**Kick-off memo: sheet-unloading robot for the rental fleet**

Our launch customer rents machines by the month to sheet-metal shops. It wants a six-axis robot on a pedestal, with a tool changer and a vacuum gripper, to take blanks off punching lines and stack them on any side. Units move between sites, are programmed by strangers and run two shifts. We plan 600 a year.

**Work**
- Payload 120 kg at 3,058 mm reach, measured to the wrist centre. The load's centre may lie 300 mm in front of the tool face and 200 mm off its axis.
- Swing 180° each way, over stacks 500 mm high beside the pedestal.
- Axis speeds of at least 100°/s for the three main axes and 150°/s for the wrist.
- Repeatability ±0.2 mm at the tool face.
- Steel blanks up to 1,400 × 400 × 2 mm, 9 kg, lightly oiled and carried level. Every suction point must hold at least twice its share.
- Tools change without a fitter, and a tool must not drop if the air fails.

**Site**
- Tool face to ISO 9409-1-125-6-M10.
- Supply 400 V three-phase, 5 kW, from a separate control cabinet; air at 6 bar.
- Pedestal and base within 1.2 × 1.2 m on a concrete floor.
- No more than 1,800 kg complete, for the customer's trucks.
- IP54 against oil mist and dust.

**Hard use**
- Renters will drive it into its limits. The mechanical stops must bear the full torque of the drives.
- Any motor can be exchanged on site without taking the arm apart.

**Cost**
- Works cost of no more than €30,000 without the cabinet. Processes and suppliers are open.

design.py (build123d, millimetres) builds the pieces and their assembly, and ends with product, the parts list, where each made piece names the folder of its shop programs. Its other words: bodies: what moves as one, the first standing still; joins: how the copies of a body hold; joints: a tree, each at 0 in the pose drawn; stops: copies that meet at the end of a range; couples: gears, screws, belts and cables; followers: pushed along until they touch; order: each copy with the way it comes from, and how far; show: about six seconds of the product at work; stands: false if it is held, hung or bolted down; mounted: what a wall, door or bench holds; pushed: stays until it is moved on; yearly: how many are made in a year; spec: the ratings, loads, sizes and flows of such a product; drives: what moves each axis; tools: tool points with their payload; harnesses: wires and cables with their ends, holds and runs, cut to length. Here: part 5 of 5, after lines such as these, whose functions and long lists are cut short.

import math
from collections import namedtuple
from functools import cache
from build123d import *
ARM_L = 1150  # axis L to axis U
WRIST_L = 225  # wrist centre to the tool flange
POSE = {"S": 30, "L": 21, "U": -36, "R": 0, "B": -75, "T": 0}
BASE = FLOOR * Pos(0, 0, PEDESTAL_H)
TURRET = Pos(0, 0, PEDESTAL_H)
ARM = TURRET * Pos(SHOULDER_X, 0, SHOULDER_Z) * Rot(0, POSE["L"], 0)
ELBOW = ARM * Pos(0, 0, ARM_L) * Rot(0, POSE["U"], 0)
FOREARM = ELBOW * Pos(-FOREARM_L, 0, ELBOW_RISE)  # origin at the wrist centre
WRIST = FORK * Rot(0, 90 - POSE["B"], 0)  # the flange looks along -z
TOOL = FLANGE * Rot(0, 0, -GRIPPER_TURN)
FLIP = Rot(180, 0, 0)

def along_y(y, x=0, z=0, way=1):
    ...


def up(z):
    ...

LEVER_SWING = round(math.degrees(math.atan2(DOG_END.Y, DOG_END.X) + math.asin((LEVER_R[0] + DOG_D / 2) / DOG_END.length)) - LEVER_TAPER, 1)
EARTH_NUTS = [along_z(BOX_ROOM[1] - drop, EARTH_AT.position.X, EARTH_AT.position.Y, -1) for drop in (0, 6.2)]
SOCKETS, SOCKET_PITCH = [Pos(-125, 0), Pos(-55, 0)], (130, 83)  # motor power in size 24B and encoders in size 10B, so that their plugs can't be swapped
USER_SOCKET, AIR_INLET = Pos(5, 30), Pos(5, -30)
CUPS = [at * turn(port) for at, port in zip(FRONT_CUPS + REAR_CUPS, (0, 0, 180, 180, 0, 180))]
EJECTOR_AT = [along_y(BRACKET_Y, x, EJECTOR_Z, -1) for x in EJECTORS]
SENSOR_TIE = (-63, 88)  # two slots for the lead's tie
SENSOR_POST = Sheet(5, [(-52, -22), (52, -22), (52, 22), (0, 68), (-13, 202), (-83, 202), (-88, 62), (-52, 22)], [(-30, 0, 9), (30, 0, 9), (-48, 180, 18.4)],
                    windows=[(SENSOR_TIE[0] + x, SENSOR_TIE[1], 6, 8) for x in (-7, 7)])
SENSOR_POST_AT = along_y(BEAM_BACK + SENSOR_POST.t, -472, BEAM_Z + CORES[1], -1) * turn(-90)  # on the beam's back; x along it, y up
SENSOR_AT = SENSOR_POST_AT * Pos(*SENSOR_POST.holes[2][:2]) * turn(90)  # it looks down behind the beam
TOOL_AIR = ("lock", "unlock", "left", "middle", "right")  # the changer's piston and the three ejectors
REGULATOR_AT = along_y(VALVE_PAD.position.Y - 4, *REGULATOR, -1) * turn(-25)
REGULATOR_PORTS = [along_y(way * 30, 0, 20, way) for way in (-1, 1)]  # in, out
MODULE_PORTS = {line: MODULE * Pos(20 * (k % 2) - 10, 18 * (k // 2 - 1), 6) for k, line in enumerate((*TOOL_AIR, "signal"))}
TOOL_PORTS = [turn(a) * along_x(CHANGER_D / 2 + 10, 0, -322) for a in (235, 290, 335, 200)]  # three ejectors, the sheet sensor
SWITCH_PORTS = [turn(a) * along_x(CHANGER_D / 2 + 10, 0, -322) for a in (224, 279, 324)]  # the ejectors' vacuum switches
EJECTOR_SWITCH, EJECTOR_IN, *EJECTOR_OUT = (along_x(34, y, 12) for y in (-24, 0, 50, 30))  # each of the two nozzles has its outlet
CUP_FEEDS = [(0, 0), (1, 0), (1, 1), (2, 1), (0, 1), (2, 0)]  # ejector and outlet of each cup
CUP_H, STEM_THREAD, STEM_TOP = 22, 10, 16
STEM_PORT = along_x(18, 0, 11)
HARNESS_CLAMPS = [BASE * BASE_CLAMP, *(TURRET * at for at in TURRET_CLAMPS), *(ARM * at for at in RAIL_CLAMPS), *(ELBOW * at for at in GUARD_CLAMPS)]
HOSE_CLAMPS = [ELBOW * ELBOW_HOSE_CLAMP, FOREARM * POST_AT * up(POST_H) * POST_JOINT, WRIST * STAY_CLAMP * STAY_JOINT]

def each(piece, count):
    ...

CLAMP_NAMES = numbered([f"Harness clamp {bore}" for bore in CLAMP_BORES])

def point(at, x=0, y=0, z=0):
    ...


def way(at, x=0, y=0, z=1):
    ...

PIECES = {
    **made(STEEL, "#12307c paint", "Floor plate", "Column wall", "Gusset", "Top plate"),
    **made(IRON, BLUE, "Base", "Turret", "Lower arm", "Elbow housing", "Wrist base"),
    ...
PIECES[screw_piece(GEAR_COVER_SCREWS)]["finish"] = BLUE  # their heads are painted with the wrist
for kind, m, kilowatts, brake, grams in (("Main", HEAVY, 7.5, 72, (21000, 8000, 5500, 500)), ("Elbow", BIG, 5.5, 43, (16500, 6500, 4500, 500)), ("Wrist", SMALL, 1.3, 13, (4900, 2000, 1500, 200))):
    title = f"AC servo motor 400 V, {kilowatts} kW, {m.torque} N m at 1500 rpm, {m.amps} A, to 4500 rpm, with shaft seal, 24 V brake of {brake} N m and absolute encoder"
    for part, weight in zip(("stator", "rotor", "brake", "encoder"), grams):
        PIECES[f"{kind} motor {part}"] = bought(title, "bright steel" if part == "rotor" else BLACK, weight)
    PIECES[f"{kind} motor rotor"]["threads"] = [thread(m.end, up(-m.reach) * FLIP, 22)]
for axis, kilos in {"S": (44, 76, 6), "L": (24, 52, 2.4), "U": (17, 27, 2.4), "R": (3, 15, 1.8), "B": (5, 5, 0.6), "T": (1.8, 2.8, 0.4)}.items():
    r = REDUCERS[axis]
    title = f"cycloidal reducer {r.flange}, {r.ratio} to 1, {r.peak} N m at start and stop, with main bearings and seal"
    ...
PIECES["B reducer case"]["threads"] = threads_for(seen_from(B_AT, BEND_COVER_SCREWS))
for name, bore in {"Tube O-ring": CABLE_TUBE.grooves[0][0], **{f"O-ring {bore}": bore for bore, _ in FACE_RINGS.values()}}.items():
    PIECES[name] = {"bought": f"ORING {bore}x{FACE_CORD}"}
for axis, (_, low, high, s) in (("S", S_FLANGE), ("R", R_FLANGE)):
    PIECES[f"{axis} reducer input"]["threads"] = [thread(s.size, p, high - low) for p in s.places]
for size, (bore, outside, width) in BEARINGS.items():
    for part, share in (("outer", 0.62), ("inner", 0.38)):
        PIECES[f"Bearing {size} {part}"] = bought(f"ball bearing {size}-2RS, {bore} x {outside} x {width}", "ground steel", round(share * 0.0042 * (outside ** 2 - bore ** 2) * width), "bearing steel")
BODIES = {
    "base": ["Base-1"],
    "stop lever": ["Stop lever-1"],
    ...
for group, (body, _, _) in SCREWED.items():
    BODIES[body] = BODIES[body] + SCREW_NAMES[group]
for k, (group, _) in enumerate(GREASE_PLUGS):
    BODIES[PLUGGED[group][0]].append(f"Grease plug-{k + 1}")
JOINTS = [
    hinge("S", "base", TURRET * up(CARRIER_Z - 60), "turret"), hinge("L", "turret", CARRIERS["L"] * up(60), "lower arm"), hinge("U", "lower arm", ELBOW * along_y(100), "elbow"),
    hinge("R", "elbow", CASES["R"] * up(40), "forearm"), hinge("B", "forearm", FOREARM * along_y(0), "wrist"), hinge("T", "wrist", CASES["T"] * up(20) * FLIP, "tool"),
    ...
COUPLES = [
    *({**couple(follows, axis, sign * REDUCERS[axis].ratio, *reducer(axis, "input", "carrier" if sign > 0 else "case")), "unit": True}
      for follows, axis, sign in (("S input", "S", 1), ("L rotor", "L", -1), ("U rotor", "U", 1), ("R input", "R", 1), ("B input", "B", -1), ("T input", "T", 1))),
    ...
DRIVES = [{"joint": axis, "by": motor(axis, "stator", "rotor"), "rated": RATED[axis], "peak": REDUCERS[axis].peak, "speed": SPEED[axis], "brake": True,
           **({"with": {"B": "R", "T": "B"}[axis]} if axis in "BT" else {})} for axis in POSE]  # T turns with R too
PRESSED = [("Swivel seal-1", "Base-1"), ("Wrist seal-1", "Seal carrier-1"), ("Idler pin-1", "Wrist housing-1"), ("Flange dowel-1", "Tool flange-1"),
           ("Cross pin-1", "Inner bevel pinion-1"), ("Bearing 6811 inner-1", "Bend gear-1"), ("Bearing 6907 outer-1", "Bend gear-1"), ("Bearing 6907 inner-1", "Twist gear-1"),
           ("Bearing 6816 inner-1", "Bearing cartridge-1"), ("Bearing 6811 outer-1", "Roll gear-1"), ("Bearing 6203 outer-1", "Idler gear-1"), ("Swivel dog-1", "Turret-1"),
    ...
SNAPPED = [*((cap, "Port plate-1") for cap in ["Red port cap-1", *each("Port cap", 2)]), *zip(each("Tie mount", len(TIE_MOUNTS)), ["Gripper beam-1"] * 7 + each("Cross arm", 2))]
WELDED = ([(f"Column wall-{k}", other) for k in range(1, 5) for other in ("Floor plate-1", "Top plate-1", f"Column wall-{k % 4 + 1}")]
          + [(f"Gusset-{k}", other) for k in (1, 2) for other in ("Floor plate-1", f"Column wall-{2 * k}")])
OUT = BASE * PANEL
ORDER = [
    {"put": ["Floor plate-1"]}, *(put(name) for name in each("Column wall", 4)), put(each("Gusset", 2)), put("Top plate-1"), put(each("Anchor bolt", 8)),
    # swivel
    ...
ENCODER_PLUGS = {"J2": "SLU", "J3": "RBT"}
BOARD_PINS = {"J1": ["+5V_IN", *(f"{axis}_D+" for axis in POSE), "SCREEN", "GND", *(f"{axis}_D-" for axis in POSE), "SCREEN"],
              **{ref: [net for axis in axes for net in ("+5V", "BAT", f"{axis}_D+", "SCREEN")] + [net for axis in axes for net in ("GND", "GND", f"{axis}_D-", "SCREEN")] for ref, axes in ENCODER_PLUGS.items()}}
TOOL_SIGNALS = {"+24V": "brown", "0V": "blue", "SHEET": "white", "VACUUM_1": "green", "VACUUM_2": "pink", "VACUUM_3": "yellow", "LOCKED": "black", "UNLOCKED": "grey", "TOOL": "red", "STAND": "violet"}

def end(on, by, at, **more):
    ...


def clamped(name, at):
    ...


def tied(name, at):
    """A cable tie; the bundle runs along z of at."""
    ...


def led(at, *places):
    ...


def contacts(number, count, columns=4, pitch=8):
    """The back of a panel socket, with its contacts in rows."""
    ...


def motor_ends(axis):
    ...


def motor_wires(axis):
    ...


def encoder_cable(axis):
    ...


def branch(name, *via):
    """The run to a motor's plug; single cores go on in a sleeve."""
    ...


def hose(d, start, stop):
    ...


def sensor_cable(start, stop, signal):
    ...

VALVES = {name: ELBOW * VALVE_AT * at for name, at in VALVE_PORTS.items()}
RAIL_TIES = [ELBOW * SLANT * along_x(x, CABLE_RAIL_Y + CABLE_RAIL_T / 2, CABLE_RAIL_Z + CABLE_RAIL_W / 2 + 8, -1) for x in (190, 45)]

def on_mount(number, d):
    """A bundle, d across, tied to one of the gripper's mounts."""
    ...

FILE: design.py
def ejector_feed(k, mounts, lengths):
    """Air line and switch lead of an ejector, tied together along the beam's front. lengths: both from the changer, between the ties, both to the ejector."""
    holds = {f"t{n + 1}": on_mount(number, 11) for n, number in enumerate(mounts)}
    first, last, ejector = list(holds)[0], list(holds)[-1], f"Ejector-{k + 1}"
    return {"name": f"Ejector feed {k + 1}", "holds": holds,
            "ends": {"air": end("Changer tool side-1", "fitting", TOOL * TOOL_PORTS[k]), "signal": end("Changer tool side-1", "M8 4", TOOL * SWITCH_PORTS[k], keyed=f"sleeve marked {k + 1}, and its length"),
                     "nozzles": end(ejector, "fitting", TOOL * EJECTOR_AT[k] * EJECTOR_IN), "switch": end(ejector, "M8 4", TOOL * EJECTOR_AT[k] * EJECTOR_SWITCH)},
            "runs": [["air", lengths[0], first], ["signal", lengths[1], first], *([first, length, last] for length in lengths[2:-2]), [last, lengths[-2], "nozzles"], [last, lengths[-1], "switch"]],
            "cables": [hose(6, "air", "nozzles"), sensor_cable("signal", "switch", f"VACUUM_{k + 1}")]}


def vacuum_line(k, lengths, mount=0):
    n, port = CUP_FEEDS[k]
    return {"name": f"Vacuum line {k + 1}", "holds": {"tie": on_mount(mount, 6.5)} if mount else {},
            "ends": {"ejector": end(f"Ejector-{n + 1}", "fitting", TOOL * EJECTOR_AT[n] * EJECTOR_OUT[port]), "cup": end(f"Stem elbow-{k + 1}", "fitting", TOOL * CUPS[k] * up(STEM_TOP) * STEM_PORT)},
            "runs": [["ejector", lengths[0], *(["tie", lengths[1]] if mount else []), "cup"]], "cables": [hose(6, "ejector", "cup")]}


HARNESSES = [
    {"name": "Earth", "after": "Post clamp-1",
     "ends": {"socket": end("Panel socket-1", "ferrule", OUT * SOCKETS[0] * Pos(0, 46, -10) * FLIP),
              "stud": {"on": "Earth nut-1", "by": "ring M6", "at": point(BASE * EARTH_NUTS[0], z=5.2), "out": way(BASE, -1, 0, 0), "row": way(FLIP)}},
     "runs": [["socket", 130, "stud"]], "wires": [["PE", "socket.1", "stud.1", "6 mm2 green-yellow"]]},
    {"name": "Encoder feed", "after": "Encoder board-1", "ends": {"socket": contacts(2, 16), "J1": {"board": "Encoder board-1", "ref": "J1"}},
     "runs": [["socket", 270, "J1"]],
     "cables": [{"kind": "15x0.25 screened twisted-pair cable", "d": 8.5, "from": "socket", "to": "J1",  # seven pairs and the drain wire
                 "cores": [[net, str(2 * (k % 8) + k // 8 + 1), str(k + 1), {"+5V_IN": "red", "GND": "black", "SCREEN": "grey"}.get(net, ("blue", "white")[k // 8]), 0.02 if k % 8 else 0.75]
                           for k, net in enumerate(BOARD_PINS["J1"][:-1])]}]},
    {"name": "Arm", "after": "Post clamp-1",
     "ends": {"power": contacts(1, 36), "user": end("User socket-1", "M12 8", OUT * USER_SOCKET * up(-14) * FLIP), "air": end("Air inlet-1", "fitting", OUT * AIR_INLET * up(-14) * FLIP),
              **{ref: {"board": "Encoder board-1", "ref": ref, "keyed": f"sleeve marked {axes}"} for ref, axes in ENCODER_PLUGS.items()},
              **{name: plug for axis in POSE for name, plug in motor_ends(axis).items()},
              "bus": end("Valve island-1", "M12 8", VALVES["signal in"], exit=way(ELBOW, 0, 0, -1), row=way(ELBOW, 0, 1, 0)),
              "regulator": end("Regulator-1", "fitting", ELBOW * REGULATOR_AT * REGULATOR_PORTS[0])},
     "holds": {**{f"c{k + 1}": clamped(CLAMP_NAMES[k], at) for k, at in enumerate(HARNESS_CLAMPS)}, **{f"t{k + 1}": tied("Cable rail-1", at) for k, at in enumerate(RAIL_TIES)},
               "fork": {"at": point(ELBOW, -85, -185, 255), "along": way(ELBOW)}},
     "runs": [{"via": ["power", 315, "c1"], "cover": "ties"}, *([name, length, "c1"] for name, length in (("user", 260), ("air", 290), ("J2", 295), ("J3", 315))),
              {"via": ["c1", 1130, point(BASE, 60, 0, 55), point(BASE, 0, 0, 130), point(TURRET, 0, 0, 372), point(TURRET, -8, 0, 540), point(TURRET, 25, -55, 605), point(TURRET, 85, -95, 530),
                       point(TURRET, 145, -102, 455), "c2"], "cover": "grey sleeve"},
              branch("S power", "c2", 310, point(TURRET, 310, 10, 465)), branch("S encoder", "c2", 320, point(TURRET, 290, -45, 520)),
              *(branch(name, "c4", length, point(TURRET, -70, 175, 395), point(TURRET, x, 0, 400), point(TURRET, -150, -130, 465), point(TURRET, -160, -270, 470))
                for name, length, x in (("L power", 850, -140), ("L encoder", 895, -125))),
              {"via": ["c2", 300, point(TURRET, 305, 30, 420), "c3", 215, "c4"], "cover": "grey sleeve"},
              {"via": ["c4", 900, point(TURRET, -200, 230, 430), point(ARM, -40, 230, 60), "c5", 350, "c6", 690, point(ARM, -10, 260, ARM_L), "c7", 240, *led(ELBOW, (55, 212, 280), (108, 178, 280)), "c8"], "cover": "sleeve"},
              *(branch(name, "c8", length) for name, length in (("R power", 190), ("R encoder", 195), ("B power", 220), ("B encoder", 205), ("T power", 110), ("T encoder", 78))),
              *(branch(name, "c8", length, *led(ELBOW, (155, -20, 225), (165, -115, 180))) for name, length in (("U power", 365), ("U encoder", 430))),
              {"via": ["c8", 250, point(ELBOW, 135, -60, 250), "t1", 150, "t2", 200, *led(ELBOW, (-85, -140, 142), (-92, -178, 195)), "fork"], "cover": "grey sleeve"},
              ["fork", 170, "bus"], ["fork", 205, "regulator"]],
     "wires": [wire for axis in POSE for wire in motor_wires(axis)],
     "cables": [*(encoder_cable(axis) for axis in POSE), hose(10, "air", "regulator"),
                {"kind": "4x0.14 screened twisted-pair robot cable", "d": 4.4, "from": "user", "to": "bus",
                 "cores": [["+24V", "1", "1", "brown", 0.5], ["0V", "3", "3", "blue", 0.5], ["BUS+", "2", "2", "white", 0.02], ["BUS-", "4", "4", "black", 0.02]]}]},
    {"name": "Valve supply", "ends": {"regulator": end("Regulator-1", "fitting", ELBOW * REGULATOR_AT * REGULATOR_PORTS[1]), "valves": end("Valve island-1", "fitting", VALVES["air in"])},
     "runs": [["regulator", 135, "valves"]], "cables": [hose(10, "regulator", "valves")]},
    {"name": "Tool hose",
     "ends": {f"{line}_{side}": end(on, "fitting" if line in TOOL_AIR else "M12 12", at) for line, port in MODULE_PORTS.items()
              for side, on, at in (("valve", "Valve island-1", VALVES[line]), ("tool", "Changer ring-1", WRIST * port))},
     "holds": {f"h{k + 1}": clamped(name, HOSE_CLAMPS[k]) for k, name in enumerate(("Hose clamp-1", "Post clamp-1", "Stay clamp-1"))},
     "runs": [*([f"{line}_valve", length, "h1"] for line, length in zip(MODULE_PORTS, (330, 320, 310, 300, 290, 400))),
              {"via": ["h1", 1490, *led(FOREARM, (1130, -50, 140), (950, -115, -40), (810, -150, -150), (690, -165, -190), (580, -165, -145), (465, -130, 10), (400, -110, 140)), "h2",
                       1080, *led(FOREARM, (200, -305, 115), (255, -215, -80), (185, -245, -220), (50, -225, -215), (-70, -165, -95)), "h3"],
               "cover": "conduit 30"},
              *(["h3", length, f"{line}_tool"] for line, length in zip(MODULE_PORTS, (135, 140, 130, 135, 125, 90)))],
     "cables": [*(hose(6, f"{line}_valve", f"{line}_tool") for line in TOOL_AIR),
                {"kind": "10x0.14 robot cable", "d": 5.4, "from": "signal_valve", "to": "signal_tool",
                 "cores": [[net, str(k + 1), str(k + 1), colour, 0.01 if k > 1 else 0.25] for k, (net, colour) in enumerate(TOOL_SIGNALS.items())]}]},
    {"name": "Sensor lead", "ends": {"changer": end("Changer tool side-1", "M12 4", TOOL * TOOL_PORTS[3]), "sensor": end("Sheet sensor-1", "M12 4", TOOL * SENSOR_AT * up(42))},
     "holds": {"t1": on_mount(7, 5), "t2": tied("Sensor post-1", TOOL * SENSOR_POST_AT * along_y(SENSOR_TIE[1], SENSOR_TIE[0], SENSOR_POST.t + 3))},
     "runs": [["changer", 325, "t1", 170, "t2", 165, "sensor"]], "cables": [sensor_cable("changer", "sensor", "SHEET")]},
    ejector_feed(0, [2], (280, 245, 195, 160)), ejector_feed(1, [4], (205, 175, 145, 150)), ejector_feed(2, [5, 6], (350, 305, 192, 155, 165)),
    vacuum_line(0, (190, 115), 1), vacuum_line(1, (225, 175), 3), vacuum_line(2, [100]), vacuum_line(3, [115]), vacuum_line(4, (380, 155), 8), vacuum_line(5, (500, 155), 9),
]

product = {
    "name": "Six-axis handling robot, 120 kg, on a pedestal, with sheet gripper",
    "yearly": 600,
    "pieces": PIECES,
    "bodies": BODIES,
    "joins": [[*pair, "press"] for pair in PRESSED] + [[*pair, "weld"] for pair in WELDED] + [[*pair, "snap"] for pair in SNAPPED],
    "joints": JOINTS,
    "couples": COUPLES,
    "followers": [{"joint": "stop lever", "between": ["Stop lever-1", "Swivel dog-1"], "pushed": True}],
    "stops": [{"joint": "stop lever", "at": angle, "between": ["Stop lever-1", f"Swivel buffer-{k}"]} for angle, k in ((-LEVER_SWING, 2), (LEVER_SWING, 4))],
    "drives": DRIVES,
    "tools": [{"on": "Tool flange-1", "at": point(TOOL, z=-WRIST_L), "payload_kg": 120}],
    "harnesses": HARNESSES,
    "order": ORDER,
    "show": [{"move": {"S": 40, "L": -46, "U": 35, "B": 11, "T": 40}, "seconds": 1.1}, {"move": {"L": -43, "U": 36, "B": 7}, "seconds": 0.7},
             {"move": {"S": 0, "T": 0}, "seconds": 2}, {"move": {"L": -46, "U": 35, "B": 11}, "seconds": 0.7}, {"move": {"L": -25, "U": 32, "B": -7}, "seconds": 0.5},
             {"move": {"S": -145, "R": 90, "B": 75, "T": 60}, "seconds": 1.9}, {"move": {"S": 0, "L": 0, "U": 0, "R": 0, "B": 0, "T": 0}, "seconds": 1.9}],
    "stands": False,
    "mounted": ["Floor plate-1", *each("Anchor bolt", 8)],
    "spec": {"grams": 1565000, "volts": 400, "watts": 5000, "ip": 54, "mates": [["Tool flange-1", "PCD 125"]]},
}
